**Background**

A national postal operator is buying driverless vehicles for its sorting centres by open tender. Parcels wait there in heavy racks, which staff now drag with pallet trucks. The operator needs a low lifting robot that drives under a rack, raises it and carries it away. The order is for 600 a year. It is a middle-priced product: price counts in the award, but so do running hours and upkeep.

**Goals**

- Carry 1,200 kg, centred, with its centre of mass up to 1 m above the floor, at 1.5 m/s.
- Lift within 10 s until the rack's feet clear the floor by 25 mm. Hold it there without power, even if part of the drive breaks.
- Turn on the spot under a raised rack while the rack keeps its heading; half a turn within 5 s.
- Stop within 10 mm of a code. Codes are on the floor and under each rack's centre.
- Run 8 h and recharge within 2 h.
- Let the operator's fitters take out the battery with hand tools, leaving the rack-bearing top in place.

**Constraints**

- Racks are up to 1,200 mm square, with a flat steel underside 270 mm above the floor and at least 650 mm across. Their legs stand outside a circle of 1,150 mm.
- Empty vehicles use aisles 750 mm wide.
- Floors are indoor, dry and dusty, with 5 % ramps and steps of up to 4 mm.
- ISO 3691-4 applies.
- Own mass is at most 190 kg, for the goods lifts.
- People will lean on the top covers with 200 N.
- The maker builds industrial vehicles and has a machine shop and a sheet-metal shop. Its own mill is too short for a piece as long as the vehicle, and time on the gantry mill is scarce.

The designer's answer:

**What the rack and the floor ask**

At 170 kg of own mass the loaded robot weighs 1,370 kg. Rolling drag at 1.5 % is 0.2 kN, a 5 % ramp adds 0.67 kN, and a start at 0.5 m/s² adds 0.69 kN, so a start uphill takes 1.56 kN. The lift raises 11.8 kN of rack and 0.4 kN of its own moving parts.

The body is 980 × 680 × 245 mm. Its rounded corners, with the contact edges, reach 506 mm from the centre, so it turns inside 1,012 mm. The stroke is 55 mm, to 300 mm.

**Grip, empty and full**

| Choice | Option | Result |
|---|---|---|
| Drive wheels | pressed down by springs | The springs can't exceed the empty robot's 1.67 kN. At a friction of 0.5 that pulls 0.83 kN; merely holding speed up the ramp takes 0.87 kN |
| | **on rockers shared with the rear castors** | The wheels take about 42 % of all weight: 2.8 kN of pull at 0.5 |
| Lift | scissors with 400 mm arms, 60 mm between pivots when folded | 11.8 kN / tan 8.6° = 78 kN sideways |
| | ball screws | They run back: a broken chain drops a corner |
| | **three trapezoidal screws** | Each holds its own share |

The drive wheels stand at mid-length, so the robot spins about the rack's centre. Each rocker pivots 140 mm behind the axle and has its castor at 336 mm. It is ductile iron: 2.8 kN × 140 mm on a 16 × 60 mm section gives 41 MPa in bending at rest; with the twist from the wheel's 38 mm offset it is about 60 MPa, against at least 220 at yield. It swings 2.5° each way to rubber stops, and cast bosses catch it at 3°.

Each wheel has a 3.2 N m servo and a 16:1 reducer: 3.2 × 16 × 0.9 = 46 N m rated, 115 N m peak. On 80 mm radius the pair pulls 1.15 kN continuously and 2.9 kN at peak. The reducer is rated at 130 N m, and its taper bearings carry the wheel directly.

In a 1 m/s² stop a front castor takes about 340 kg of its 500.

**Three screws round an open centre**

A camera must look up at the rack's code, so the axis stays free. The Tr28 × 5 screws have a lead angle of 3.6° and lock themselves while the thread's friction stays above 0.06; greased bronze on steel has about 0.1. The front one carries 167/390 of the load, 5.2 kN.

One 08B-1 chain ties the screws together. Its idler is clamped from below, so tensioning needs no cover off. A 1.91 N m servo drives the front screw through 40:1 and a 42:35 gear pair. That gives 1.91 × 40 × 35/42 × 0.88 = 56 N m, or 24 kN after chain and screw losses: twice the need. The screws turn at 90 rpm, 7.5 mm/s.

Two 25 mm posts take the side load. Steel caps on top of them, and chassis bosses below, stop the lift 2 mm beyond its stroke.

**Turning the rack**

The platter stands on a sealed slewing ring with 160 teeth, driven by an 18-tooth pinion. The servo and reducer are the lift's: 1.91 × 40 × 160/18 × 0.88 = 600 N m. A 1,200 mm square rack has about 288 kg m², so it reaches 50°/s in 0.4 s. A 6205 bearing right under the pinion's teeth takes their side load. No cable enters the platter.

**A chassis that saves gantry time**

The chassis holds the screw seats, post bores, rocker lugs and castor cups. As a weldment it would need jigs and would still need milling. At 600 a year a sand-casting pattern pays, and aluminium keeps the mass down. The underside is faced first; the casting is then screwed down on that face and its seats are milled. The threads in its sides and the rocker pivots are drilled in jigs. The front castors are 96 mm high, so they stand up inside cast cups.

**Seeing out under a 245 mm roof**

The safety scanner looks through a slot 43 mm high. Nothing may stand in front of it, so a 5 mm steel plate reaches forward over the slot and carries the deck's edge through four ribs. A 200 N hand at its tip gives 200 × 122 / 792 = 31 MPa over the bulkhead's 190 mm.

The scanner and depth camera share a levelled shelf that touches no cover. The rear has only ultrasonic sensors and a contact edge, so the robot turns round to go back and reverses only to dock, below 0.08 m/s.

**Pieces**

| Pieces | Material | Process | What it asks |
|---|---|---|---|
| Chassis | A356 | sand casting, milling | at least 1° draft, 2 mm stock |
| Rockers | ductile iron | casting, milling | parting in the middle plane |
| Carrier | S355, 15 mm | laser, milling | flat outline |
| Platter | 6061-T6 | milling | 11 mm thick, 15 mm at the ring's pilot |
| Sleeves, spacers, caps | C45 | turning | plain sections |
| Gears, pinion | 16MnCr5 | turning, hobbing | run-out for the hob |
| Frames, brackets | DC01 | laser, folding | inside bend of one thickness |
| Fascia, mask, corner panels; eye lenses | ABS; PC | injection moulding | openings along one draw |
| Decks, side and rear covers, slot liner | ABS | vacuum forming, trimming | sloping pockets, rounded corners |
| Platter facing | NBR, 3 mm | die cutting | four equal quarters |

Large plain covers are formed, because their tools are cheap. The fascia needs bosses and a crisp recess, so it gets a mould.

Servos, reducers, wheels, castors, screws, chain, slewing ring, battery and all electronics but three small boards are bought.

**Power and cables**

The battery is 48 V, 40 Ah: 1.92 kWh against 210 W × 8 h = 1.68 kWh. Charging at 27 A takes 1.5 h. Two resistors absorb 2 × 58²/3.9 = 1.7 kW when a loaded stop finds the battery full. Cables to the carrier run in free loops 15 mm longer than they ever span. Most looms that cross the robot at the rear lie over the battery, away from the chain.

**Assembly and service**

Castors and complete drive units go into the chassis first, then screws, chain, posts and lift drive. The carrier is lowered over them. Frames and electronics follow, then platter, covers, battery and last the rear cover.

For service, the decks and covers lift off past the lowered platter. With the rear cover, plugs and two clamps off, the battery slides out to the rear. Grease nipples at the carrier's edge are reached with the decks off and the platter raised.

**Check against the brief**

| Target | Verdict |
|---|---|
| 1,200 kg, 1 m high | met by calculation for castors, rockers and drives; chassis and carrier to be tested |
| 1.5 m/s | met: 187 rpm × 0.503 m = 1.57 m/s; not met down ramps, where 0.75 m/s is the limit |
| 25 mm clear within 10 s | met by calculation: 7.3 s, and 30 mm before sag under load, which may take 5 mm and is to be tested |
| Holds without power or chain | met by the lead angle if chain or gears break; not met for a broken nut, which has no spare behind it: each screw needs a safety nut, whose room in the height has to be worked out; shaking to be tested |
| Heading kept, half turn within 5 s | half turn met by calculation: about 4 s; how well the rack keeps its heading is to be tested |
| 10 mm accuracy | to be tested |
| 8 h; 2 h charge | met by calculation, with a new battery and 210 W on average; that average is to be tested; below 88 % of its capacity the battery falls short, so its size or its replacement has to be worked out |
| Battery out, top in place | met |
| 270 mm rack, 1,150 mm circle, 750 mm aisle | met: 245, 1,012, 680 mm; the 598 mm platter fits the 650 mm underside |
| 5 % ramp | climbing met; stopping downhill to be tested |
| 4 mm steps | to be tested; estimated limit 5 mm |
| Dust | grip, chain wear and the cameras' view to be tested |
| ISO 3691-4 | not met yet, for the gap under the raised platter and the unseen rear corners; the rest to be tested |
| 190 kg | met on the estimate of 170 kg |
| 200 N on the top covers | to be tested |
| Gantry time | only the chassis needs the gantry; its hours are not costed |
| Middle price, upkeep | not costed; the life of nuts, chain and treads has to be worked out |

Weak spots, all still open:

- The 80 mm castors limit the steps. If 4 mm fails in the test, room for larger ones must be found.
- A full 1 m/s² stop down the ramp needs a friction of about 0.5, so down ramps, which must be marked in its map, the robot must brake at 0.5 m/s² and go at no more than 0.75 m/s. It then brakes for 1.5 s, before the motors lose their torque at 1.7 s, and over 0.56 m; the scanner's field for that speed must cover this and the way rolled before the brakes act. Whether that speed will do has to be asked of the buyer.
- A load centred 150 mm too far back tips the body onto the rockers' stops. Force sensors under the screws must find such a rack as it lifts, so that the robot sets it down again; the offset to allow, ramps included and on every side, as the robot turns under the rack, has to be worked out, and so has the sensors' room below the screws' bearings.
- The gap under the raised platter is open, so the lift moves only at rest, with the scanner's field clear and a spoken warning. The scanner can't see behind the robot, so a switching edge on the rim of the deck's opening must stop the platter before it crushes a hand; its room beside the lowered platter, past which the decks lift off, has to be worked out.
- In a spin at 50°/s the rear corners sweep round at 0.44 m/s, out of the scanner's sight and too fast for the contact edge. They need sensors of their own, whose place has to be worked out.

The safety nuts, force sensors, switching edge and corner sensors aren't in the model that follows, and I hold back its release for them. The ramp speed, with its braking and scanner field, isn't set in the controllers yet, and must be before the first loaded descent.

design.py (build123d, millimetres) builds the pieces and their assembly, and ends with product, the parts list, where each made piece names the folder of its shop programs. Its other words: bodies: what moves as one, the first standing still; joins: how the copies of a body hold; joints: a tree, each at 0 in the pose drawn; stops: copies that meet at the end of a range; couples: gears, screws, belts and cables; rolls: how it runs on the floor; cables: drawn only; order: each copy with the way it comes from, and how far; show: about six seconds of the product at work; along: threaded on before the wire is fixed; carries: the load of its use; yearly: how many are made in a year; spec: the ratings, loads, sizes and flows of such a product; drives: what moves each axis; tools: tool points with their payload; tolerances: datums, sizes and fits that matter, by piece. Part 1 of 5:

FILE: design.py
"""Under-ride lifting robot for 1200 kg: two driven wheels on rockers, a lift on three lead screws, a turning platter.
The front is toward -y, so the robot's left is +x."""
import math
from functools import cache

from build123d import *


SIDES = (1, -1)  # left, right

# ---- Skin: straight sides, bowed ends, leaning in toward the top
LENGTH, WIDTH, HEIGHT, STROKE = 980, 680, 245, 55
SKIRT_Z, SKIRT_HALF_L = 30, 478
END_LEAN, SIDE_LEAN = 6, 1.5
BOW_R, CORNER_R = 600, 115
WALL, FORM_R = 3, 3  # covers, and the radius in the corners of their pockets
SLOT_Z, EAVE_Z, DECK_Z = 180, 223, 244
SEAM = 1
COVER_SEAM_Y = 315  # end covers meet side covers
BROW = 2.5  # bevel along the top of the fascia
MOULD_DRAFT, SHUT_LEAN = 0.7, 3.5  # an edge that runs out on a steep parting face leans further
EDGE_Z, EDGE_H, EDGE_END_Y = 31, 11, 338  # contact edges
EDGE_LEAD, EDGE_LEAD_D = (140, 37), 6  # (x, z)

# ---- Deck and scanner slot
DECK_WALL, DECK_EDGE_R, DECK_SEAM_Y = 3.5, 5, 30
DECK_SWELL = 0.25  # the formed sides may come out so much thicker
WELL_R, WELL_DRAFT, WELL_EDGE_R = 304, 12, 4.5
LEDGE_R = 301  # decks and liner lift off past the platter
CEILING_T, CEILING_END_Y, CEILING_HOLE_D, CEILING_PLAY = 5, -108, 72, 1
CEILING_SCREWS = {"front": (70, -316), "side": (308, -122)}
DECK_RIB, DECK_RIBS = (110, 5), [(60, -380), (200, -345)]
MAGNET, MAGNET_AT = (12, 12), (130, -400)  # they keep the eave down on the ceiling
DECK_SCREW_YS, DECK_SCREW_Z, DECK_SPACER_H = {"front": (-80, 5), "rear": (60, 270)}, 233, 5  # in the decks' sides
FRAME_TOP = DECK_Z - DECK_WALL
NOSE = [(113, -347), (222, -290), (262, -235), (290, -150), (290, -50)]  # foot of the slot's back wall
NOSE_DRAFT, NOSE_CORNER_R, NOSE_EDGE_R = 8, 40, 6
RAMP_Y, RAMP_R, LINER_END_Y = -240, 70, -140
SCANNER_Y, SCANNER_BASE, SCANNER_TOP = -400, 84, 228
SCANNER_POCKET, SCANNER_POCKET_R, SCANNER_POCKET_DEPTH = (108, 96), 24, 7
POCKET_DRAFT = 35

# ---- Face: (x, z) of the left half
MASK_DEPTH, MASK_WALL, MASK_PLAY, MASK_DRAFT = 10, 2.5, 0.6, 1
MASK_BEVEL = (1, 0.8)  # width and depth, round its back: a land for the rim, and room for the recess's fillet
RECESS_MOUTH = [(0, 134), (90, 134), (150, 134), (188, 135), (228, 139), (264, 147), (290, 153), (307, 157), (314, 155), (316, 146), (315, 116),
                (311, 80), (303, 66), (282, 58), (250, 55), (230, 61), (213, 72), (196, 84), (179, 89), (150, 90), (90, 90), (0, 90)]
RECESS_FLOOR = [(0, 129), (90, 129), (150, 129), (188, 130), (227, 134), (262, 142), (285, 148), (299, 151), (304, 149), (306, 142), (305, 115),
                (301, 91), (294, 81), (277, 74), (250, 70), (231, 73), (214, 81), (197, 90), (179, 95), (150, 96), (90, 96), (0, 96)]
EYE = [(301, 140), (298, 145), (291, 144), (282, 141), (279, 134), (277, 118), (273, 111), (262, 108), (246, 106), (230, 107), (221, 111),
       (214, 113), (207, 111), (202, 107), (206, 101), (220, 95), (237, 90), (258, 91), (279, 95), (292, 101), (298, 112), (300, 127)]
LENS_PLAY, LENS_FLANGE_T = 0.3, 1.5
LENS_FLANGE = [(197, 101), (235, 85), (284, 90), (299, 104), (302, 146), (278, 143), (262, 118), (197, 118)]
LENS_WINDOW_PLAY = 1
WINDOW_Z, WINDOW_MOUTH, WINDOW_PANE, WINDOW_DEPTH = 111, (94, 21), (80, 15), 4.5
BEZEL_RIM, PANE_T = 1.5, 1.5
CORNER_NOTCH = [(350, 172), (324.5, 172), (316.5, 46), (350, 46)]  # the pale recess, seen from the front, at the covers' seam
CORNER_NOTCH_R, CORNER_NOTCH_Y = 9, -262  # its length
PANEL_WALL, PANEL = 2.5, [(-381, 39), (-234, 39), (-234, 175), (-347, 175)]  # (y, z)
STOP_Y, STOP_Z, STOP_WELL_H, STOP_HOLE_D = -303, 139, 35, 16.2
STOP_WELL_L = 63  # finger and thumb go in before and behind the head, and twist it free
STOP_SEAT_X, STOP_WELL_DRAFT = 311, 5  # a palm latches the head before it lands on the panel
COVER_BOSS_X, COVER_BOSS_Y, COVER_BOSS_ZS, COVER_BOSS_D, COVER_BOSS_HOLE = 90, -440, (81, 160), 8, 3.1
PANEL_SCREWS = [(-250, 70), (-250, 150)]

# ---- Side and rear covers
SIDE_SCREWS = [(-214, 72), (-214, 158), (-120, 200), (112, 200), (280, 200), (262, 85)]
DIMPLE_D = 13
VENT, VENT_PITCH, VENT_COUNT, VENT_AT = (50, 6), 12, 4, (185, 92)
REAR_SEAT_Y, REAR_SCREWS = 428, [(170, 78), (170, 178)]
CONSOLE_X, CONSOLE_Z, CONSOLE, CONSOLE_DEPTH, CONSOLE_PITCH = 243, 172, (72, 40), 10, 36
SONAR_X, SONAR_Z, SONAR_D = 112, 135, 18
BUTTON_D, POWER_BUTTON_Z = 19, 192
ISOLATOR_D, ISOLATOR_Z, HOIST_ACCESS_D = 26, 135, 22

# ---- Chassis
FLOOR_T, LAND_Z, PAD_Z, TALL_Z, STOCK, CAST_DRAFT = 10, 62, 64, 100, 2, 2
CHASSIS_INSET, CHASSIS_PLAN_Z, RIB, FRAME_X = 9, 70, 12, 324
EDGE_BREAK, HOLE_BREAK = 1, 0.5  # on the underside, which hands reach under the skirt, and on the hoisting threads
BAY_Y, BAY_Z, BAY_HALF_W, BAY_RAIL_X = 225, 46, 181, 110
OPENING, OPENING_R = (148, 108), 16
CHANNEL_Z, CHANNEL_END_Y, BUFFER_Z = 42, 282, 44
RIB_XS = ((74, 93), (134, 146))
SPINE_Z, CROSS_WALL_Z, CROSS_WALL_Y = 78, 98, 218  # tall ribs keep the three screws upright under load
HOIST_YS, HOIST_THREAD = (-190, 235), (10, 20)  # in each side, for the lifting studs of a spreader frame
CUP_OUTSIDE, CUP_INSIDE = [(156, 44), (152, 58), (132, 76), (92, 92)], [(142, 28), (138, 55), (116, 72), (80, 86)]  # (diameter, z) round a swivelling castor
CUP_TOWER, CUP_POCKET, CUP_TOP_T = 98, 84, 12  # square, round its plate
FRONT_CASTOR, EYE_ANGLE = (215, -330), 30
TRAY_SCREWS = [(x, y) for y in (-346, -402) for x in (80, -132)]
SHELF_FOOT, SHELF_JACK_Y = (155, -398), 12
SIDE_FRAME_SCREWS, SIDE_FRAME_SCREW_Z = (-250, -115, 115, 268), 48
REAR_FRAME_SCREWS = [(168, 255), (168, 395)]
CAMERA_FEET = (20, 77)
CLAMP_X, CLAMP_SCREW_Y = 110, 440

# ---- Running gear
TRACK, WHEEL_D, WHEEL_W, WHEEL_WEB = 580, 160, 50, (15, 27)
AXLE_Z = WHEEL_D / 2
WHEEL_PCD, WHEEL_SCREWS_N = 42, 8
ROCKER_X, ROCKER_T, ROCKER_PAD_T, ROCKER_SWING = 252, 16, 20, 2.5
# With 1200 kg centred 1 m high the wheels carry 42%, and a front castor 210 kg, 340 in a stop. A sill of 5 takes 2.4 kN from rest, and a friction of 0.5.
PIVOT_Y, PIVOT_D, PIVOT_BOSS_D, PIVOT_BOSS_L = 140, 20, 46, 50
LUG_T, LUG_GAP, BUFFER_ARM, BUFFER = 18, 53.6, 42, (18, 10)
BEAM_UNDER = BUFFER_Z + BUFFER[1] + BUFFER_ARM * math.tan(math.radians(ROCKER_SWING)) - AXLE_Z
HARD_STOP_ARM, HARD_STOP_D, HARD_STOP_SWING = 66, 16, 3  # past its buffer the rocker lands on a boss of the chassis
HARD_STOP_Z = round(AXLE_Z + BEAM_UNDER - (HARD_STOP_ARM + HARD_STOP_D / 2) * math.tan(math.radians(HARD_STOP_SWING)), 1)
REAR_CASTOR_Y, CASTOR_H, CASTOR_PLATE, CASTOR_HOLES = 336, 96, 76, 58
CASTOR_WHEEL_D, CASTOR_WHEEL_W, CASTOR_GAP, CASTOR_TRAIL = 80, 28, 14, 18
SEAT, SEAT_T, BEAM_TOP = 84, 12, (36, 51)  # the beam's back above the axle: at the pivot, and where it rises over the castor
DRIVE_TILT, DRIVE_RATIO = 10, 16
DRIVE_PILOT_D, DRIVE_PCD, DRIVE_AXIS_DEPTH, DRIVE_INPUT_L = 68, 84, 45, 88
BIG_SERVO = dict(flange=80, length=150, pilot=70, pcd=90, screw=6, shaft=19, shaft_l=35, key=6, rotor=46)
SMALL_SERVO = dict(flange=60, length=140, pilot=50, pcd=70, screw=5, shaft=14, shaft_l=30, key=5, rotor=32)
SERVO_FLANGE_T = 8

# ---- Lift
LIFT_SCREWS = [(0, -223), (152, 167), (-152, 167)]  # the chain's left run passes inside the wheel's reducer
OVERRUN = 2  # from each end of the stroke to its hard stop
# Tr28 x 5 has a lead angle of 3.6 degrees: each screw holds its share of the load without chain or brake.
SCREW_D, SCREW_LEAD, JOURNAL_D, SCREW_FOOT_Z, SCREW_TOP_Z = 28, 5, 20, 33, 226
BEARING_D, BEARING_W, BEARING_CLEAR_D = 47, 20.6, 41  # 3204
RETAINER_D, RETAINER_T, RETAINER_PCD = 74, 5, 60
NUT_D, NUT_L, NUT_FLANGE_D, NUT_FLANGE_T, NUT_PCD = 38, 46, 62, 14, 50
SLEEVE_L, SLEEVE_BORE, SLEEVE_SLOT = 12, 32, 60  # each nut is turned to its height, then clamped in slots of so many degrees
CHAIN_PITCH, CHAIN_LINKS, CHAIN_ROLLER_D, CHAIN_INSIDE, CHAIN_PLATE, CHAIN_PIN = 12.7, 112, 8.5, 7.75, (11.8, 1.6), (4.45, 17)  # 08B-1
SPROCKET_Z, SPROCKET_TEETH, SPROCKET_D, SPROCKET_T, SPROCKET_HUB_D, SPROCKET_L = 91, 17, 74, 7.2, 52, 28
SPROCKET_R = CHAIN_PITCH / 2 / math.sin(math.pi / SPROCKET_TEETH)
CHAIN_Z, SHOULDER_Z = SPROCKET_Z + SPROCKET_T / 2, SPROCKET_Z + SPROCKET_L
# The idler's stud slides in a groove, and is clamped from below. Its travel takes up 28 of chain: 11 on a new one, and 25 more once two links are taken out.
IDLER_AT, IDLER_YS, IDLER_W, IDLER_BORE = (-84, 83), (58, 96), 12, 25
STUD_D, STUD_FLATS, STUD_Z, TENSION_WASHER, TENSION_SUNK = 30, 24, 75, (8.4, 21, 4), 13
TRACK_SIZE, TRACK_GROOVE, TRACK_FLOOR, TRACK_HOLES, TRACK_Z = (130, 18, 14), 13, 5.5, 90, 80  # plastic tracks carry the chain's three long runs
MODULE, BACKLASH = 2.5, 0.15
SCREW_GEAR_TEETH, LIFT_GEAR_TEETH, GEAR_Z, GEAR_W, LIFT_GEAR_ANGLE = 35, 42, 70, 14, 335
KEY_FOR = {20: dict(w=6, h=6, l=22, shaft=3.5, hub=2.8), 25: dict(w=8, h=7, l=63, shaft=4, hub=3.3)}  # DIN 6885, by the shaft's diameter
REDUCER_RATIO, REDUCER_D, REDUCER_L, REDUCER_PILOT_D, REDUCER_PILOT_H, REDUCER_PCD = 40, 100, 87, 70, 2.5, 85  # size 50
REDUCER_BORE, REDUCER_HUB_D, REDUCER_INPUT_L, REDUCER_OFFSET = 25, 40, 115, 15
LIFT_FLANGE_Z = 96
BRIDGE_T, BRIDGE_W, BRIDGE_LEG_X, BRIDGE_LEG_T, BRIDGE_HOLE_Y, BRIDGE_ANGLE = 10, 30, 68, 22, 7.5, 45
DOWEL_SLOT, DOWEL_DEPTH = (8, 6), 12  # the second dowel of a pair stands in a slot
DOWEL_REAMED, DOWEL_DRILLED, DOWEL_DRILL = 10.5, 11.5, 5.8  # blind, so that no dowel can drop out
GUIDE_Y, GUIDE_D, GUIDE_FOOT_Z, GUIDE_L = 115, 25, 50, 60
GUIDE_BODY_D, GUIDE_FLANGE_D, GUIDE_FLANGE_T, GUIDE_PCD, GUIDE_BUSH, GUIDE_NOSE = 42, 66, 8, 54, (28, 20), (36, 5)
GUIDE_Z = TALL_Z + OVERRUN
GUIDE_TOP_Z = GUIDE_Z + GUIDE_L + STROKE + OVERRUN
CAP_D, CAP_T, STOP_CAP_T = 32, 5, 8
CARRIER_Z, CARRIER_T, CARRIER_R, CARRIER_BORE, CARRIER_ARM_R = 182, 15, 176, 130, 36
CARRIER_TOP, NUT_Z = CARRIER_Z + CARRIER_T, CARRIER_Z - SLEEVE_L
RING_SEAT, RING_SEAT_DEPTH = (299, 356), 1
RING_Z = CARRIER_TOP - RING_SEAT_DEPTH

# ---- Platter
PLATTER_D, FACING_D, FACING_BORE, FACING_T, FACING_GAP = 598, 584, 300, 3, 1
PLATTER_Z = HEIGHT - FACING_T
PLATTER_T, PLATTER_EDGE = 11, 2  # thickness
RIM_D, RIM_MOUTH, RIM_BORE = 152, 149, 142
RIM_LEDGE_D, RIM_PANE_D, RIM_PANE_T = 130, 141, 6  # the pane lies on a ledge, and bears a heel
RIM_FLANGE_D, RIM_FLANGE_T, RIM_PCD = 180, 4, 167
RING_TEETH, PINION_TEETH, PINION_ANGLE = 160, 18, 243
PINION_BEARING_D, PINION_BEARING_W, PINION_COLLAR_D, PINION_W = 52, 15, 32, 22  # 6205
PINION_SHIM = (25.1, 35, 0.5)  # under the bearing's inner ring, so that its outer ring floats clear of the reducer's case
RING_BORE, RING_RACE_D, RING_H, RING_STEP, RING_TEETH_H = 300, 348, 28, 5, 21
RING_INNER_PCD, RING_OUTER_PCD, RING_SCREWS_N = 320, 374, 16
RING_TOP = RING_Z + RING_STEP + RING_H
ZERO_SENSOR_ANGLE, SENSOR_GAP = 90, 1
GUARD_BORE, GUARD_D, GUARD_H, GUARD_GAP, GUARD_SUNK, GUARD_THREAD = 56, 84, 30, 3.5, 6, 8

# ---- Sheet metal and what it carries
SHEET, THICK_SHEET, PLATE = 2, 3, 4
SHEET_BREAK = 0.3  # cut edges that hands reach are broken by so much; it isn't drawn
CLINCH_D, CLINCH_BODY, CLINCH_SHANK, CLINCH_H = 5.4, 7.9, 1.4, 2  # clinch nuts M4: the hole in the sheet, and the nut
BULKHEAD_Y, BULKHEAD_HALF_W, TRAY_END_Y = -331, 140, -417
SHELF_Z, SHELF_END_Y, SHELF_W, SHELF_LEG_X, SHELF_GAP, SHELF_TOE_R = 148, -426, 38, 145, 1, 9
BRACKET_W, BRACKET_FOOT, BRACKET_HOLE = 30, 22, 16
REAR_FRAME_X = 156
CAMERA_BRIDGE_Y, CAMERA_BRIDGE_Z, CAMERA_BRIDGE_W, CAMERA_EARS = 62, 178, 52, 52
BRIDGE_CLIP_AT = (13, 108)  # a cable clip's screw, (x, z) on the camera bridge's front leg
LIMIT_Z, LIMIT_SLOT = (GUIDE_Z + GUIDE_NOSE[1], GUIDE_Z + GUIDE_NOSE[1] + STROKE), (8.5, 12.5)  # the sensors see the step of a guide sleeve pass
EYE_BOARD, EYE_BOARD_Z, EYE_BOARD_OUT, EYE_BOARD_HOLES = (104, 54), 119, 46, 56
MAIN_BOARD, MAIN_BOARD_AT, MAIN_BOARD_HOLES = (100, 70), (85, -380), (90, 60)
BOARD_T, STANDOFF_H = 1.6, 8
MAIN_BOARD_PLUGS = dict(supply=(-30, 22), controller=(-36, 2), switch=(-36, -14), safety=(30, 22), left_eye=(36, -14), right_eye=(36, 2))
EYE_BOARD_PLUG = (0, 20)
BATTERY, BATTERY_BLOCK, BATTERY_BLOCK_AT = (300, 195, 155), (62, 21, 14), (81, 133)  # its sockets stand in two blocks on its rear face, (x, z), right behind the rear cover
DOCK, DOCK_Z, DOCK_Y, CONTACT_PITCH, CONTACT_D, DOCK_HOLES = (124, 44, 14), 88, 456, 50, 30, 104
DOCK_SCREW_X = 80
EAR_T = 3
# Boxed units with two ears: length, width, height, pitch of the ears
DRIVER, CONTROLLER, CONVERTER, SAFETY = (140, 86, 36, 152), (132, 72, 44, 144), (96, 58, 30, 108), (110, 70, 45, 122)
SWITCH, CONTACTOR, FUSE, RESISTOR, SPEAKER = (104, 70, 28, 116), (46, 50, 56, 58), (76, 30, 32, 88), (96, 30, 18, 108), (96, 34, 24, 108)
DUCT = (190, 34, 36, 150)


def polar(r, angle, about=(0, 0)):
    return (about[0] + r * math.cos(math.radians(angle)), about[1] + r * math.sin(math.radians(angle)))


def circle_of(d, count, start=0, about=(0, 0)):
    return [polar(d / 2, start + 360 * k / count, about) for k in range(count)]


def both(*points):
    """Points of the left half and their images on the right."""
    return [(s * p[0], *p[1:]) for s in SIDES for p in points]


def corners(a, b):
    return [(i * a / 2, j * b / 2) for j in SIDES for i in SIDES]


def tan(angle):
    return math.tan(math.radians(angle))


def chain_runs():
    """The chain runs round the three screws, and inside the idler: the ends of each straight run, and the wheel, the angle and the wrap that follow it."""
    wheels = [*[(at, SPROCKET_R) for at in LIFT_SCREWS], (IDLER_AT, -SPROCKET_R)]
    pairs = list(zip(wheels, wheels[1:] + wheels[:1]))
    sides = [math.degrees(math.atan2(b[1] - a[1], b[0] - a[0]) - math.acos((ra - rb) / math.dist(a, b))) for (a, ra), (b, rb) in pairs]
    return [(Vector(polar(ra, side, a)), Vector(polar(rb, side, b)), (b, rb), side, (leaves - side + 180) % 360 - 180)
            for ((a, ra), (b, rb)), side, leaves in zip(pairs, sides, sides[1:] + sides[:1])]


CHAIN_RUNS = chain_runs()
TRACKS = [Location(Plane(start + (end - start) * share + Vector(0, 0, TRACK_Z), end - start, (0, 0, 1)))
          for (start, end, *_), share in ((CHAIN_RUNS[0], 0.425), (CHAIN_RUNS[1], 0.5), (CHAIN_RUNS[3], 0.647))]
TRACK_SCREWS = [tuple((track * Pos(s * TRACK_HOLES / 2, 0)).position)[:2] for track in TRACKS for s in SIDES]
LIFT_GEAR_AT = polar(MODULE * (SCREW_GEAR_TEETH + LIFT_GEAR_TEETH) / 2, LIFT_GEAR_ANGLE, LIFT_SCREWS[0])
PINION_AT = polar(MODULE * (RING_TEETH + PINION_TEETH) / 2, PINION_ANGLE)
ZERO_SENSOR_AT = polar(RING_OUTER_PCD / 2, ZERO_SENSOR_ANGLE)
GUIDES = [(0, -GUIDE_Y), (0, GUIDE_Y)]
IDLER_SLIDE_AT, IDLER_TRAVEL = (IDLER_AT[0], sum(IDLER_YS) / 2), IDLER_YS[1] - IDLER_YS[0]
GUARD_HOLES = [polar((GUARD_BORE + GUARD_D) / 4, PINION_ANGLE + s * 45) for s in SIDES]  # about the pinion's axis
GUARD_SCREWS = [(PINION_AT[0] + x, PINION_AT[1] + y) for x, y in GUARD_HOLES]
BRIDGE_PADS = circle_of(2 * BRIDGE_LEG_X, 2, BRIDGE_ANGLE, LIFT_GEAR_AT)
BRIDGE_SCREWS, BRIDGE_DOWELS = ([polar(s * BRIDGE_HOLE_Y, BRIDGE_ANGLE + 90, pad) for pad in BRIDGE_PADS] for s in SIDES)
RING_DOWELS = circle_of(RING_INNER_PCD, 2)
RING_INNER_SCREWS = circle_of(RING_INNER_PCD, RING_SCREWS_N, 180 / RING_SCREWS_N)
RING_OUTER_SCREWS = circle_of(RING_OUTER_PCD, RING_SCREWS_N, 180 / RING_SCREWS_N)
BUFFERS = both((ROCKER_X, PIVOT_Y - BUFFER_ARM), (ROCKER_X, PIVOT_Y + BUFFER_ARM))
HARD_STOPS = both((ROCKER_X, PIVOT_Y - HARD_STOP_ARM), (ROCKER_X, PIVOT_Y + HARD_STOP_ARM))
CUP_SCREWS = [(s * x, y) for s in SIDES for x, y in circle_of(CASTOR_HOLES * math.sqrt(2), 4, EYE_ANGLE - 135, FRONT_CASTOR)]
CLEAR = {3: 3.4, 4: 4.5, 5: 5.5, 6: 6.6, 8: 9, 10: 11}  # ISO 273
COUNTERBORE = {4: 8, 5: 10, 6: 11, 8: 15}
UP, DOWN = (0, 0, 1), (0, 0, -1)
LOW = (Align.CENTER, Align.CENTER, Align.MIN)
CUT = Mode.SUBTRACT


# ================================================================ features that many pieces share
def facing(at, way, x=None):
    """A place whose z axis points that way."""
    return Location(Plane(origin=at, z_dir=way, x_dir=x))


def rounds(d, z0, z1, at=((0, 0),), mode=Mode.ADD, on=Location()):
    """Cylinders along z."""
    with Locations(*[on * Pos(x, y, min(z0, z1)) for x, y in at]):
        Cylinder(d / 2, abs(z1 - z0), align=LOW, mode=mode)


def holes(d, z0, z1, at=((0, 0),), on=Location()):
    rounds(d, z0, z1, at, CUT, on)


def block(xs, ys, zs, mode=Mode.ADD):
    with Locations((min(xs), min(ys), min(zs))):
        Box(*(abs(b - a) for a, b in (xs, ys, zs)), align=Align.MIN, mode=mode)


def turned(section):
    """A solid of revolution about z through (diameter, z)."""
    with BuildPart() as part:
        with BuildSketch(Plane.XZ):
            with BuildLine():
                Polyline([(d / 2, z) for d, z in section], close=True)
            make_face()
        revolve(axis=Axis.Z)
    return part.part


def plain_ring(bore, d, height):
    return turned([(bore, 0), (d, 0), (d, height), (bore, height)])


def put(shape, places, mode=Mode.ADD):
    with Locations(*places):
        add(shape, mode=mode)


def blind_thread(d, depth):
    """The room of a tapped hole that goes into -z, with the tap drill's run-on and point."""
    core, run_on = TAP_DRILL[d], depth + 3 * PITCH[d]
    return turned([(0, 1), (d, 1), (d, -depth), (core, -depth), (core, -run_on), (0, -run_on - core / 2 * tan(20))])


def tapped(d, depth, places):
    put(blind_thread(d, depth), places, CUT)


def drilled(*steps):
    """The room of a stepped hole through (diameter, z)."""
    return turned([(0, steps[0][1]), *steps, (0, steps[-1][1])])


def dowel_hole(top):
    return drilled((DOWEL_DRILL, top - DOWEL_DRILLED), (DOWEL_DRILL, top - DOWEL_REAMED), (6, top - DOWEL_REAMED), (6, top + 1))


def pattern(shape, points):
    return [Pos(x, y) * shape for x, y in points]


def slab(xs, ys, zs):
    return Solid.make_box(*(abs(b - a) for a, b in (xs, ys, zs)), Plane((min(xs), min(ys), min(zs))))


def countersunk(d, places):
    """Seats for ISO 10642 heads."""
    put(turned([(0, 1), (2.24 * d + 2, 1), (0, -1.12 * d)]), places, CUT)


PITCH = {3: 0.5, 4: 0.7, 5: 0.8, 6: 1, 8: 1.25, 10: 1.5}
TAP_DRILL = {3: 2.5, 4: 3.3, 5: 4.2, 6: 5, 8: 6.8, 10: 8.5}


def on_top(points, z, way=UP):
    return [facing((x, y, z), way) for x, y in points]


def outline(points, radius=0):
    """A polygon, with rounded corners."""
    with BuildSketch() as sketch:
        with BuildLine():
            Polyline(points, close=True)
        make_face()
        if radius:
            fillet(sketch.vertices(), radius)
    face = sketch.face()
    return face if face.normal_at().Z > 0 else -face


def shifted(points, by):
    """An open polyline moved sideways, to the left of its way."""
    ways = [(Vector(b) - Vector(a)).normalized() for a, b in zip(points, points[1:])]
    lefts = [Vector(-w.Y, w.X) for w in (ways[0], *ways, ways[-1])]
    return [Vector(p) + (m + n) * (by / (1 + m.dot(n))) for p, m, n in zip(points, lefts, lefts[1:])]


def folded(line, t):
    """Section of a bent sheet: line is one face, the metal lies left of it; the inside radius is one thickness."""
    near, far = shifted(line, 0), shifted(line, t)
    with BuildSketch() as sketch:
        add(outline(near + far[::-1]))
        for k in range(1, len(line) - 1):
            turns_left = (near[k] - near[k - 1]).cross(near[k + 1] - near[k]).Z > 0
            for corner, r in ((far[k], t if turns_left else 2 * t), (near[k], 2 * t if turns_left else t)):
                fillet(sketch.vertices().sort_by_distance(corner)[0], r)
    return sketch.face()


def along_x(face, x0, x1, mode=Mode.ADD):
    """Extrudes a (y, z) face."""
    extrude(Plane.YZ.offset(x0) * face, x1 - x0, dir=(1, 0, 0), mode=mode)


def along_y(face, y0, y1, mode=Mode.ADD):
    """Extrudes an (x, z) face."""
    extrude(Plane.XZ.offset(-y0) * face, y1 - y0, dir=(0, 1, 0), mode=mode)


def along_z(face, z0, z1, mode=Mode.ADD, taper=0):
    extrude(Pos(0, 0, z0) * face, z1 - z0, dir=UP, taper=taper, mode=mode)


def window(size, radius, at=(0, 0)):
    with BuildSketch() as sketch:
        with Locations(at):
            RectangleRounded(*size, radius) if 2 * radius < min(size) else SlotOverall(*size)
    return sketch.face()


def gear_outline(teeth):
    """Involute teeth of 20 degrees, the first on +x."""
    pitch = MODULE * teeth / 2
    base, root, tip = pitch * math.cos(math.radians(20)), pitch - 1.25 * MODULE, pitch + MODULE
    involute = lambda r: math.tan(a := math.acos(min(base / r, 1))) - a
    half = lambda r: math.degrees((math.pi * MODULE / 2 - BACKLASH) / (2 * pitch) + involute(pitch) - involute(r))
    start = max(base, root)
    radii = [start + (tip - start) * f for f in (0, 0.1, 0.3, 0.6, 1)]
    edges = []
    for k in range(teeth):
        mid, ahead = 360 * k / teeth, 360 * (k + 1) / teeth
        for s in SIDES:
            flank = [polar(r, mid + s * half(r)) for r in radii]
            edges.append(Edge.make_spline([Vector(p) for p in flank]) if base > root else Edge.make_three_point_arc(flank[0], flank[3], flank[4]))
            if base > root:
                edges.append(Edge.make_line(polar(root, mid + s * half(start)), flank[0]))
        edges.append(Edge.make_three_point_arc(polar(tip, mid - half(tip)), polar(tip, mid), polar(tip, mid + half(tip))))
        edges.append(Edge.make_three_point_arc(polar(root, mid + half(start)), polar(root, (mid + ahead) / 2), polar(root, ahead - half(start))))
    return Face(Wire(edges))


def keyed_bore(d, z0, z1):
    key = KEY_FOR[d]
    holes(d, z0, z1)
    block((0, d / 2 + key["hub"]), (-key["w"] / 2, key["w"] / 2), (z0, z1), CUT)


def keyseat(d, z):
    key = KEY_FOR[d]
    along_x(Rot(0, 0, 90) * window((key["l"], key["w"]), key["w"], (z, 0)), d / 2 - key["shaft"], d, CUT)


# ================================================================ the skin, and the covers cut from it
def plan_sizes(z, depth):
    """Half width, half length, the two radii, and the centres of the front bow and the front left corner."""
    w = WIDTH / 2 - (z - SKIRT_Z) * tan(SIDE_LEAN) - depth
    l = SKIRT_HALF_L - (z - SKIRT_Z) * tan(END_LEAN) - depth
    bow, corner = BOW_R - depth, CORNER_R - depth
    cx = w - corner
    return w, l, bow, corner, bow - l, (cx, bow - l - math.sqrt((bow - corner) ** 2 - cx ** 2))


def plan(z, depth=0):
    """The outline at that height, so far under the skin."""
    w, l, bow, corner, bow_y, (cx, cy) = plan_sizes(z, depth)
    turn = math.degrees(math.atan2(cy - bow_y, cx))
    meet, bulge = polar(corner, turn, (cx, cy)), polar(corner, turn / 2, (cx, cy))
    edges = []
    for s in SIDES:
        p = lambda q, i=1, j=1: (s * i * q[0], s * j * q[1], z)
        edges += [Edge.make_three_point_arc(p(meet, -1), p((0, -l)), p(meet)), Edge.make_three_point_arc(p(meet), p(bulge), p((w, cy))),
                  Edge.make_line(p((w, cy)), p((w, -cy))), Edge.make_three_point_arc(p((w, -cy)), p(bulge, 1, -1), p(meet, 1, -1))]
    return Wire(edges)


@cache
def skin(depth=0, z0=10, z1=260):
    return Solid.make_loft([plan(z0, depth), plan(z1, depth)], ruled=True)


def on_skin(x, z, depth=0):
    """The point of the front at (x, z), so far under the skin."""
    w, l, bow, corner, bow_y, (cx, cy) = plan_sizes(z, depth)
    on_bow = abs(x) < cx * bow / (bow - corner)
    return Vector(x, bow_y - math.sqrt(bow ** 2 - x ** 2) if on_bow else cy - math.sqrt(corner ** 2 - (abs(x) - cx) ** 2), z)


def skin_place(x, z, depth=0, end=-1):
    """A place on the front (end = -1) or the rear, its z axis pointing out, its x axis level."""
    p, across, up = (Vector(q.X, -end * q.Y, q.Z) for q in (on_skin(x, z, depth), on_skin(x + 0.1, z, depth), on_skin(x, z + 0.1, depth)))
    return facing(p, (across - p).cross(up - p) * -end, (across - p) * -end)


def ring_curve(points, like=None):
    """A closed smooth curve; curves that are lofted together take their pace from the same points."""
    pace = [Vector(p) for p in (like or points)]
    steps = [(b - a).length ** 0.7 for a, b in zip(pace, pace[1:] + pace[:1])]
    return Wire([Edge.make_spline([Vector(p) for p in points], periodic=True, parameters=[sum(steps[:k]) for k in range(len(steps) + 1)])])


def whole(half):
    return half + [(-x, z) for x, z in half[-2:0:-1]]


def grown(points, by, count=72):
    """Points along a closed smooth curve, moved outward."""
    edge = ring_curve(points).edge()
    turn = 1 if Face(Wire([edge])).normal_at().Z > 0 else -1
    curve = edge.geom_adaptor()
    steps = [(Vector(b) - Vector(a)).length ** 0.7 for a, b in zip(points, points[1:] + points[:1])]
    each = max(count // len(points), 1)
    out = []
    for k, step in enumerate(steps):
        for j in range(each):
            u = sum(steps[:k]) + step * j / each
            p, way = Vector(curve.Value(u)), Vector(curve.DN(u, 1)).normalized()
            out.append((p.X + turn * by * way.Y, p.Y - turn * by * way.X))
    return out


def funnel(mouth, floor, under=0):
    """A plug along y that narrows from one ring of points to the other, or the room that it takes so far under the sheet."""
    outer, inner = [], []
    for k, (a, b) in enumerate(zip(mouth, floor)):
        ahead = (k + 1) % len(mouth)
        way = (mouth[ahead] + floor[ahead] - mouth[k - 1] - floor[k - 1]).normalized()
        back = way.cross(b - a).normalized() * under
        outer.append(a + (a - b) * 0.25 + back)
        inner.append(b + (b - a) * 0.4 + back)
    flat = lambda ring, y: [(p.X, y, p.Z) for p in ring]
    rings = (flat(outer, -LENGTH / 2), outer, inner, flat(inner, -COVER_SEAM_Y - 10))
    return Solid.make_loft([ring_curve(r, mouth) for r in rings], ruled=True)


def face_ring(half, depth, grow=0):
    return [on_skin(x, z, depth) for x, z in grown(whole(half), grow, 126)]


MASK_BACK = MASK_DEPTH + MASK_WALL


def recess(under, radius=0):
    """The bevelled recess of the face, or the room that it takes so far under the sheet."""
    with BuildPart() as room:
        add(funnel(face_ring(RECESS_MOUTH, 0), face_ring(RECESS_FLOOR, MASK_BACK), under))
        add(skin(MASK_BACK + under), mode=CUT)
        if radius:
            fillet(room.edges(Select.NEW), radius)
    return room.part


COVER_BOSSES = [facing((s * COVER_BOSS_X, COVER_BOSS_Y, z), (0, 1, 0)) for s in SIDES for z in COVER_BOSS_ZS]


def fascia_core():
    """All that lies behind the fascia, round the four bosses for its brackets."""
    reach = 30
    taper = 2 * reach * tan(MOULD_DRAFT)
    stud = turned([(COVER_BOSS_HOLE - taper / 2, -reach), (COVER_BOSS_D + taper, -reach), (COVER_BOSS_D, 0), (COVER_BOSS_HOLE, 0)])
    with BuildPart() as core:
        add(skin(WALL))
        add(recess(WALL), mode=CUT)
        fillet(core.edges(Select.NEW), WALL / 2)
        put(stud, COVER_BOSSES, CUT)
        fillet([root for root in core.edges(Select.NEW) if root.length > math.pi * COVER_BOSS_D], WALL / 3)
    return core.part


def gate_flat(z, depth):
    """A facet for the sprue, where a moulding stands furthest forward."""
    block((-WIDTH, WIDTH), (-LENGTH, round(on_skin(0, z + 1, depth).Y, 1)), (0, HEIGHT), CUT)


def lead_hole():
    return Pos(*EDGE_LEAD) * Face(Wire.make_circle(EDGE_LEAD_D / 2))


FASCIA_GATE_Z = SKIRT_Z + (SKIRT_HALF_L - COVER_SEAM_Y) * tan(MOULD_DRAFT) + 0.8


def fascia_blank():
    """The fascia, solid toward the rear."""
    knee, reach = SLOT_Z - BROW, LENGTH / 2 - COVER_SEAM_Y
    side = [(-COVER_SEAM_Y, SKIRT_Z), (-COVER_SEAM_Y, SLOT_Z), (-LENGTH / 2, SLOT_Z), (-LENGTH / 2, SKIRT_Z + reach * tan(MOULD_DRAFT))]  # the lower edge rises
    eye = Face(outline(LENS_FLANGE, 4).outer_wire().offset_2d(LENS_WINDOW_PLAY))
    with BuildPart() as blank:
        add(Solid.make_loft([plan(10), plan(knee), plan(knee + 2.9, 2.9)], ruled=True))
        add(recess(0, WALL / 2), mode=CUT)
        along_x(outline(side), -WIDTH, WIDTH, Mode.INTERSECT)
        gate_flat(FASCIA_GATE_Z, 0)
        for face, y, lean in ((eye, on_skin(*LENS_FLANGE[4], 20).Y, 0), (outline(CORNER_NOTCH, CORNER_NOTCH_R), 1 - COVER_SEAM_Y, SHUT_LEAN - MOULD_DRAFT)):
            rims = [Plane.XZ.offset(out - y) * Pos(-out * tan(lean), 0) * face.outer_wire().offset_2d(0.01 + out * tan(MOULD_DRAFT)) for out in (0, 110)]
            plug = Solid.make_loft(rims, ruled=True)
            add([plug, plug.mirror(Plane.YZ)], mode=CUT)
        for face in (window([v + 2 * BEZEL_RIM + 1 for v in WINDOW_MOUTH], 99, (0, WINDOW_Z)), lead_hole()):
            along_y(face, -LENGTH / 2, -COVER_SEAM_Y, CUT)
    return blank.part


def make_fascia():
    with BuildPart() as fascia:
        add(fascia_blank())
        add(fascia_core(), mode=CUT)
    return fascia.part


def through_mask(points, grow, draft, count):
    """A plug along y that has its size at the mask's back, and widens toward the front."""
    edge, ahead = grown(points, grow, count), grown(points, grow + 1, count)
    backs = [on_skin(x, z, MASK_BACK).Y for x, z in edge]
    ring = lambda y: [Vector(x, y, z) + Vector(u - x, 0, v - z) * ((back - y) * tan(draft)) for (x, z), (u, v), back in zip(edge, ahead, backs)]
    return Solid.make_loft([ring_curve(ring(y), edge) for y in (min(backs) - 8, max(backs) + 2)], ruled=True)


MASK_GATE_Z = RECESS_FLOOR[-1][1] + MASK_PLAY + 0.9


def mask_core():
    """All that lies behind the mask; a step round it bevels the rim."""
    (width, depth), beyond = MASK_BEVEL, 1.5
    foot, crest = face_ring(RECESS_FLOOR, MASK_BACK, -MASK_PLAY - width), face_ring(RECESS_FLOOR, MASK_BACK - beyond * depth, (beyond - 1) * width - MASK_PLAY)
    with BuildPart() as core:
        add(skin(MASK_BACK - beyond * depth))
        add(funnel(crest, foot) - skin(MASK_BACK), mode=CUT)
    return core.part


def mask_blank():
    """The mask, solid toward the rear."""
    eye = through_mask(EYE, 0, MASK_DRAFT, 44)
    with BuildPart() as blank:
        add(through_mask(whole(RECESS_FLOOR), -MASK_PLAY, -SHUT_LEAN, 84))
        add(skin(MASK_DEPTH), mode=Mode.INTERSECT)
        add([eye, eye.mirror(Plane.YZ)], mode=CUT)
        along_y(window([v + 2 * BEZEL_RIM for v in WINDOW_MOUTH], 99, (0, WINDOW_Z)), -LENGTH / 2, -COVER_SEAM_Y, CUT)
        gate_flat(MASK_GATE_Z, MASK_DEPTH)
    return blank.part


def make_mask():
    with BuildPart() as mask:
        add(mask_blank())
        add(mask_core(), mode=CUT)
    return mask.part


def drafted_y(ring, y0, y1):
    """A plug along y that widens toward the rear; ring(grow) is its (x, z) outline."""
    return Solid.make_loft([Plane.XZ.offset(-y) * ring((y - y1) * tan(0.6)) for y in (y0, y1)], ruled=True)


def lens_form():
    """The hook and its flange, solid toward the rear."""
    span = (on_skin(*EYE[13]).Y - 2, on_skin(*EYE[0], 20).Y)
    with BuildPart() as form:
        for ring, depth in ((lambda g: ring_curve(grown(EYE, g - LENS_PLAY, 44), grown(EYE, 0, 44)), MASK_DEPTH),
                            (lambda g: outline(LENS_FLANGE, 4).outer_wire().offset_2d(g - 0.1), MASK_BACK)):
            add(drafted_y(ring, *span) & skin(depth))
    return form.part


LENS_BACK = MASK_BACK + LENS_FLANGE_T


def make_left_eye_lens():
    with BuildPart() as lens:
        add(lens_form())
        add(skin(LENS_BACK), mode=CUT)
    return lens.part


def make_right_eye_lens():
    with BuildPart() as lens:
        add(mirror(make_left_eye_lens(), Plane.YZ, mode=Mode.PRIVATE))
    return lens.part


WINDOW_Y = on_skin(0, WINDOW_Z, MASK_DEPTH).Y
PANE_Y = WINDOW_Y + WINDOW_DEPTH
PANE = (WINDOW_PANE[0] + 8, WINDOW_PANE[1] + 4)


def make_camera_bezel():
    with BuildPart() as bezel:
        along_y(window([v + 2 * BEZEL_RIM - 0.2 for v in WINDOW_MOUTH], 99, (0, WINDOW_Z)), WINDOW_Y - 3, PANE_Y + PANE_T)
        add(skin(MASK_DEPTH), mode=Mode.INTERSECT)
        throat = ((WINDOW_MOUTH, WINDOW_Y - 3), (WINDOW_MOUTH, WINDOW_Y + 1.5), (WINDOW_PANE, PANE_Y - 0.8), (WINDOW_PANE, PANE_Y + 1))
        loft([Plane.XZ.offset(-y) * window(size, 99, (0, WINDOW_Z)) for size, y in throat], ruled=True, mode=CUT)
        along_y(window([v + 0.4 for v in PANE], 99, (0, WINDOW_Z)), PANE_Y, PANE_Y + 5, CUT)
    return bezel.part


def make_camera_window():
    with BuildPart() as pane:
        along_z(window(PANE, 99), 0, PANE_T)
    return pane.part


def dimple(d, under, height=40, draft=POCKET_DRAFT, radius=0):
    """A cone that opens along z from its floor, or the room that it takes so far under the sheet."""
    floor = d + 2 * under * tan(45 - draft / 2)
    with BuildPart() as room:
        add(turned([(0, -under), (floor, -under), (floor + 2 * height * tan(draft), height - under), (0, height - under)]))
        if radius:
            fillet(room.faces().sort_by(Axis.Z)[0].edges(), radius + under)
    return room.part


def dish(size, radius, under, height=20):
    """The same with a rounded oblong floor."""
    grow = under * tan(45 - POCKET_DRAFT / 2)
    with BuildPart() as room:
        along_z(window([v + 2 * grow for v in size], radius + grow), -under, height - under, taper=-POCKET_DRAFT)
        fillet(room.faces().sort_by(Axis.Z)[0].edges(), FORM_R + under)
    return room.part


FRAME_FACE_X = FRAME_X + SHEET


def panel_form(under):
    """The corner panel's face with the stop button's well and two screw wells, or its back."""
    floor = [v + 2 * under * tan(45 - STOP_WELL_DRAFT / 2) for v in (STOP_WELL_L, STOP_WELL_H)]
    with BuildPart() as well:
        extrude(Plane.YZ.offset(STOP_SEAT_X - under) * window(floor, 99, (STOP_Y, STOP_Z)), 40, taper=-STOP_WELL_DRAFT)
        fillet(well.faces().sort_by(Axis.X)[0].edges(), PANEL_WALL / 2 + under)
    screw_wells = [facing((FRAME_FACE_X + PANEL_WALL, y, z), (1, 0, 0)) * dimple(11, under, draft=10, radius=PANEL_WALL / 2) for y, z in PANEL_SCREWS]
    with BuildPart() as form:
        add(skin(WALL + under))
        add([well.part, *screw_wells], mode=CUT)
        fillet(form.edges(Select.NEW), 1.5 * PANEL_WALL - under)
    return form.part


def panel_blank():
    """The panel, solid toward the inside."""
    with BuildPart() as blank:
        extrude(Plane.YZ.offset(FRAME_X - 32) * outline(PANEL, 6), 60, taper=1)
        add(panel_form(0), mode=Mode.INTERSECT)
        put(dimple(STOP_HOLE_D, 0, 10, 1), [facing((STOP_SEAT_X - PANEL_WALL - 1, STOP_Y, STOP_Z), (1, 0, 0))], CUT)
        put(dimple(CLEAR[4] + 0.5, 0, 10, 1), [facing((FRAME_FACE_X - 1, y, z), (1, 0, 0)) for y, z in PANEL_SCREWS], CUT)
    return blank.part


def make_left_corner_panel():
    with BuildPart() as panel:
        add(panel_blank())
        add(panel_form(PANEL_WALL), mode=CUT)
    return panel.part


def make_right_corner_panel():
    with BuildPart() as panel:
        add(mirror(make_left_corner_panel(), Plane.YZ, mode=Mode.PRIVATE))
    return panel.part


def ramp(under):
    """(y, z): the slot's floor, sweeping up to the deck."""
    r, top = RAMP_R + under, EAVE_Z - under
    centre = (RAMP_Y, SLOT_Z + RAMP_R)
    crest = (RAMP_Y + math.sqrt(r ** 2 - (centre[1] - top) ** 2), top)
    with BuildSketch() as side:
        with BuildLine():
            Polyline(crest, (LENGTH / 2, top), (LENGTH / 2, 0), (-LENGTH / 2, 0), (-LENGTH / 2, SLOT_Z - under), (RAMP_Y, SLOT_Z - under))
            ThreePointArc((RAMP_Y, SLOT_Z - under), polar(r, -60, centre), crest)
        make_face()
        fillet(side.vertices().sort_by_distance(crest)[0], NOSE_EDGE_R + 2 - under)
    return side.face()


SCANNER_POCKET_FLOOR = [v - 2 * SCANNER_POCKET_DEPTH * tan(POCKET_DRAFT) for v in SCANNER_POCKET]


def liner_form(under):
    start = 10  # the wall begins this far under the floor
    foot = shifted([(-x, y) for x, y in NOSE[::-1]] + NOSE, under / math.cos(math.radians(NOSE_DRAFT)) - start * tan(NOSE_DRAFT))
    with BuildSketch() as base:
        add(outline(foot))
        fillet(base.vertices(), NOSE_CORNER_R - under)
    with BuildPart() as nose:
        along_z(base.face(), SLOT_Z - start, EAVE_Z - under, taper=NOSE_DRAFT)
        fillet(nose.faces().sort_by(Axis.Z)[-1].edges(), NOSE_EDGE_R - under)
    with BuildPart() as form:
        along_x(ramp(under), -WIDTH / 2 - 20, WIDTH / 2 + 20)
        add(nose.part)
        put(dish(SCANNER_POCKET_FLOOR, SCANNER_POCKET_R - 5, under, SCANNER_POCKET_DEPTH + under + 1), [Pos(0, SCANNER_Y, SLOT_Z - SCANNER_POCKET_DEPTH)], CUT)
    return form.part


def liner_outline():
    with BuildSketch() as edge:
        add(Face(Pos(0, 0, -SLOT_Z) * plan(SLOT_Z, WALL + 0.7)))
        Rectangle(2 * plan_sizes(EAVE_Z, WALL + 0.7)[0], LENGTH, mode=Mode.INTERSECT)
        with Locations((0, LINER_END_Y)):
            Rectangle(WIDTH, LENGTH, align=(Align.CENTER, Align.MIN), mode=CUT)
        Circle(LEDGE_R, mode=CUT)
    return edge.face()


def scanner_hole():
    return window((SCANNER_BASE + 2, SCANNER_BASE - 6), 17, (0, SCANNER_Y))


def make_slot_liner():
    with BuildPart() as liner:
        along_z(liner_outline(), SLOT_Z - 20, EAVE_Z + 5)
        add(liner_form(0), mode=Mode.INTERSECT)
        add(liner_form(WALL), mode=CUT)
        along_z(scanner_hole(), SLOT_Z - 20, SLOT_Z + 1, CUT)
        holes(CLEAR[5], EAVE_Z - 5, EAVE_Z, both(CEILING_SCREWS["front"]))
    return liner.part


@cache
def deck_form(under):
    top, floor = DECK_Z - under, EAVE_Z + DECK_WALL
    with BuildPart() as form:
        add(skin(under, EAVE_Z - 12 - under, top))
        put(dimple(2 * WELL_R, under, draft=WELL_DRAFT, radius=FORM_R), [Pos(0, 0, floor)], CUT)
        lid = form.faces().sort_by(Axis.Z)[-1]
        fillet(lid.inner_wires()[0].edges(), WELL_EDGE_R - under)
        fillet(form.faces().sort_by(Axis.Z)[-1].outer_wire().edges(), DECK_EDGE_R - under)
    return form.part


def deck_screws(half):
    return [facing((s * plan_sizes(DECK_SCREW_Z - 4, -DECK_SWELL)[0], y, DECK_SCREW_Z), (s, 0, 0)) for s in SIDES for y in DECK_SCREW_YS[half]]


def deck_half(ys, half):
    with BuildPart() as deck:
        add(deck_form(0))
        add(deck_form(DECK_WALL), mode=CUT)
        block((-WIDTH, WIDTH), ys, (EAVE_Z, HEIGHT), Mode.INTERSECT)
        holes(2 * LEDGE_R, EAVE_Z, DECK_Z)
        for place in deck_screws(half):
            holes(CLEAR[4], -DECK_WALL - 1, 1, on=place)
    return deck.part


def make_front_deck():
    return deck_half((-LENGTH, DECK_SEAM_Y - SEAM), "front")


def make_rear_deck():
    return deck_half((DECK_SEAM_Y + SEAM, LENGTH), "rear")


CEILING_TOP = EAVE_Z + CEILING_T


def ceiling_outline():
    with BuildSketch() as edge:
        add(Face(Pos(0, 0, -CEILING_TOP) * plan(CEILING_TOP, DECK_WALL + CEILING_PLAY)))
        with Locations((0, CEILING_END_Y)):
            Rectangle(WIDTH, LENGTH, align=(Align.CENTER, Align.MIN), mode=CUT)
        Circle(WELL_R + DECK_WALL + CEILING_PLAY, mode=CUT)
        with Locations((0, SCANNER_Y)):
            Circle(CEILING_HOLE_D / 2, mode=CUT)
        with Locations(*both(*CEILING_SCREWS.values())):
            Circle(CLEAR[5] / 2, mode=CUT)
    return edge.face()

def make_slot_ceiling():
    """It carries the front deck's eave through four ribs: it rests on the bulkhead, and the side frames hold its horns down against a foot."""
    with BuildPart() as ceiling:
        along_z(ceiling_outline(), 0, CEILING_T)
    return ceiling.part


DECK_RIB_H = FRAME_TOP - CEILING_TOP


def rib_outline():
    return window((DECK_RIB[0], DECK_RIB_H), 2)


def make_deck_rib():
    with BuildPart() as rib:
        along_z(rib_outline(), 0, DECK_RIB[1])
    return rib.part


def side_form(under):
    with BuildPart() as form:
        add(skin(under))
        put(dimple(DIMPLE_D, under, 16), [facing((FRAME_FACE_X + WALL, y, z), (1, 0, 0)) for y, z in SIDE_SCREWS], CUT)
    return form.part


def side_outline():
    reach = COVER_SEAM_Y - SEAM
    with BuildSketch() as edge:
        add(ramp(0))
        with Locations((0, SKIRT_Z)):
            Rectangle(2 * reach, EAVE_Z - SEAM / 2 - SKIRT_Z, align=(Align.CENTER, Align.MIN), mode=Mode.INTERSECT)
        top, foot = CORNER_NOTCH[0][1], CORNER_NOTCH[-1][1]
        add(window((100, top - foot), CORNER_NOTCH_R, (CORNER_NOTCH_Y - 50, (top + foot) / 2)), mode=CUT)
    return edge.face()


def side_vents():
    return [window(VENT, 99, (VENT_AT[0], VENT_AT[1] + k * VENT_PITCH)) for k in range(VENT_COUNT)]


def hoist_holes():
    return [Pos(y, SIDE_FRAME_SCREW_Z) * Face(Wire.make_circle(HOIST_ACCESS_D / 2)) for y in HOIST_YS]


def make_left_side_cover():
    with BuildPart() as cover:
        along_x(side_outline(), FRAME_X - 5, WIDTH)
        add(side_form(0), mode=Mode.INTERSECT)
        add(side_form(WALL), mode=CUT)
        for opening in side_vents() + hoist_holes():
            along_x(opening, FRAME_X, WIDTH, CUT)
        holes(CLEAR[5], FRAME_X, WIDTH, SIDE_SCREWS, Location(Plane.YZ))
    return cover.part


def make_right_side_cover():
    with BuildPart() as cover:
        add(mirror(make_left_side_cover(), Plane.YZ, mode=Mode.PRIVATE))
    return cover.part


CONSOLES = [skin_place(s * CONSOLE_X, CONSOLE_Z, end=1) * Pos(0, 0, -CONSOLE_DEPTH) for s in SIDES]
REAR_STOP, RESET_BUTTON = (CONSOLES[0] * Pos(s * CONSOLE_PITCH / 2, 0) for s in (-1, 1))
SERVICE_PORT, BRAKE_BUTTON = (CONSOLES[1] * Pos(s * CONSOLE_PITCH / 2, 0) for s in (1, -1))
POWER_BUTTON = skin_place(0, POWER_BUTTON_Z, end=1)
SONARS = [skin_place(s * SONAR_X, SONAR_Z, end=1) for s in SIDES]
REAR_HOLES = [(REAR_STOP, STOP_HOLE_D), *((p, BUTTON_D + 0.2) for p in (POWER_BUTTON, RESET_BUTTON, SERVICE_PORT, BRAKE_BUTTON)), *((p, SONAR_D + 0.2) for p in SONARS)]


def rear_form(under):
    with BuildPart() as form:
        add(skin(under))
        wells = [facing((x, REAR_SEAT_Y + WALL, z), (0, 1, 0)) * dimple(DIMPLE_D + 1, under, 30, radius=FORM_R) for x, z in both(*REAR_SCREWS)]
        add(wells + [place * dish(CONSOLE, 12, under) for place in CONSOLES], mode=CUT)
        fillet(form.edges(Select.NEW), WALL + 1.5 - under)
    return form.part


def dock_window():
    return window((DOCK[0] + 4, DOCK[1] + 4), 8, (0, DOCK_Z))


def isolator_hole():
    return Pos(0, ISOLATOR_Z) * Face(Wire.make_circle(ISOLATOR_D / 2 + 2))


def make_rear_cover():
    with BuildPart() as cover:
        block((-WIDTH, WIDTH), (COVER_SEAM_Y, LENGTH), (SKIRT_Z, EAVE_Z - SEAM / 2))
        add(rear_form(0), mode=Mode.INTERSECT)
        add(rear_form(WALL), mode=CUT)
        for face in (dock_window(), isolator_hole(), lead_hole()):
            along_y(face, REAR_SEAT_Y + 10, LENGTH / 2, CUT)
        holes(CLEAR[5], -REAR_SEAT_Y + 1, -REAR_SEAT_Y - WALL - 1, both(*REAR_SCREWS), Location(Plane.XZ))
        for place, d in REAR_HOLES:
            holes(d, -WALL - 2, 2, on=place)
    return cover.part


def make_contact_edge():
    """A rubber switching strip on its rail; it fades out round the corners."""
    reach = LENGTH / 2 - SKIRT_HALF_L
    with BuildPart() as edge:
        rings = [Pos(0, -out, 0) * plan(EDGE_Z + rise) for rise, out in ((0, reach - 2), (2, reach + 0.3), (6, reach + 0.7), (9, reach - 2), (EDGE_H, 4))]
        add(Solid.make_loft(rings, ruled=True))
        block((-WIDTH, WIDTH), (-LENGTH, -EDGE_END_Y), (0, HEIGHT), Mode.INTERSECT)
        add(skin(), mode=CUT)
    return edge.part


# ================================================================ chassis and running gear
def boss(d, z0, z1, foot=3):
    """A drafted boss with a flared foot."""
    return turned([(0, z0 - 1), (d + 2 * foot + 2, z0 - 1), (d, z0 + foot), (d - 2 * (z1 - z0 - foot) * tan(CAST_DRAFT), z1), (0, z1)])


def cast_pocket(face, z0, z1=LAND_Z + 1):
    """Room between ribs: drafted, with a fillet round its floor; face is its mouth."""
    with BuildPart() as room:
        extrude(Pos(0, 0, z1) * face, z1 - z0, dir=DOWN, taper=CAST_DRAFT)
        fillet(room.faces().sort_by(Axis.Z)[0].edges(), 4)
    return room.part


def cell(xs, ys, inside=None, radius=10):
    with BuildSketch() as sketch:
        with Locations((min(xs), min(ys))):
            Rectangle(abs(xs[1] - xs[0]), ys[1] - ys[0], align=Align.MIN)
        if inside:
            add(inside, mode=Mode.INTERSECT)
        sharp = [v for v in sketch.vertices() if min(abs(v.X - x) for x in xs) < 1e-3 or min(abs(v.Y - y) for y in ys) < 1e-3]
        fillet(sharp, radius)
    return sketch.face()


def chassis_plan(inset=0):
    return Face(Pos(0, 0, -CHASSIS_PLAN_Z) * plan(CHASSIS_PLAN_Z, CHASSIS_INSET + inset))


WHEEL_BAY = [(146, -115), (250, -115), (250, -90), (400, -90), (400, 90), (262, 90), (262, 55), (146, 55)]
CASTOR_BAY = [(BAY_HALF_W, CHANNEL_END_Y - 20), (ROCKER_X + 30, CHANNEL_END_Y - 20), (ROCKER_X + 50, CHANNEL_END_Y), (400, CHANNEL_END_Y), (400, 520), (BAY_HALF_W, 520)]
LUG_XS = [(ROCKER_X + s * LUG_GAP / 2, ROCKER_X + s * (LUG_GAP / 2 + LUG_T)) for s in SIDES]  # (face toward the rocker, back)
PIN_SCREWS = both((sum(LUG_XS[0]) / 2, PIVOT_Y))
LUG_SEAT_Z = AXLE_Z - PIVOT_BOSS_D / 2 - 2
LUG = (64, 42)  # length at the foot and at the top
LUG_SPOT = 48  # length of the faces for a pin's head and circlip
BRACKET_SCREWS = both((COVER_BOSS_X, COVER_BOSS_Y + BRACKET_HOLE))
SHELF_JACKS = both(*[(SHELF_FOOT[0], SHELF_FOOT[1] + s * SHELF_JACK_Y) for s in SIDES])
CAMERA_SCREWS = corners(2 * CAMERA_FEET[0], 2 * CAMERA_FEET[1])
BAY_SCREWS = both((CLAMP_X, CLAMP_SCREW_Y), *REAR_FRAME_SCREWS)
CLIP_SCREWS = [(-140, -128), (-140, -223)]  # for the code cameras' leads: on the outer rib, and on the land before it
# Pads that are faced to one height: diameter, places
PADS = [(RETAINER_D + 8, LIFT_SCREWS), (42, BRIDGE_PADS), (34, both(SHELF_FOOT)), (24, TRAY_SCREWS + BRACKET_SCREWS), (20, CAMERA_SCREWS + CLIP_SCREWS[1:])]
GUIDE_BOSS_D, BUFFER_PAD_D, BAY_PAD_D, TRACK_PAD_D, IDLER_PAD_W = 50, 19, 20, 16, 36
TRACK_PADS = TRACK_SCREWS + CLIP_SCREWS[:1]
RETAINER_HOLES = circle_of(RETAINER_PCD, 4, 45)
RETAINER_SCREWS = [(x + u, y + v) for x, y in LIFT_SCREWS for u, v in RETAINER_HOLES]
CUP_TOP = CASTOR_H + CUP_TOP_T


CUPS = [Pos(s * FRONT_CASTOR[0], FRONT_CASTOR[1], CUP_TOP) * Rot(0, 0, s * EYE_ANGLE) for s in SIDES]
UNDERSIDE = SKIRT_Z - STOCK  # as cast


def cup_shape(cone, square, radius, top):
    """A cone round the castor's wheels, and a square tower round its plate; z = 0 is the top of the cup."""
    with BuildPart() as cup:
        add(drilled(*[(d, z - CUP_TOP) for d, z in cone]))
        along_z(window((square, square), radius), cone[-2][1] - 4 - CUP_TOP, top - CUP_TOP, taper=1)
    return cup.part


def cup_room():
    return cup_shape(CUP_INSIDE, CUP_POCKET, 13, CASTOR_H - STOCK)


def cup_seat():
    return window((CASTOR_PLATE + 4, CASTOR_PLATE + 4), 11)


def idler_slot(width, beyond=0, radius=99):
    """It runs along y, so far beyond the stud's travel."""
    return Pos(*IDLER_SLIDE_AT) * Rot(0, 0, 90) * window((IDLER_TRAVEL + width + 2 * beyond, width), radius)


def idler_groove():
    return idler_slot(STUD_FLATS + 0.2, 4, 7)


def rib_plan(*strips):
    """Ribs of the left half as (xs, ys), with their images."""
    with BuildSketch() as ribs:
        for (x0, x1), (y0, y1) in strips:
            with Locations(*both(((x0 + x1) / 2, (y0 + y1) / 2))):
                Rectangle(x1 - x0, y1 - y0)
        fillet(ribs.vertices(), 4)
    return ribs.face()
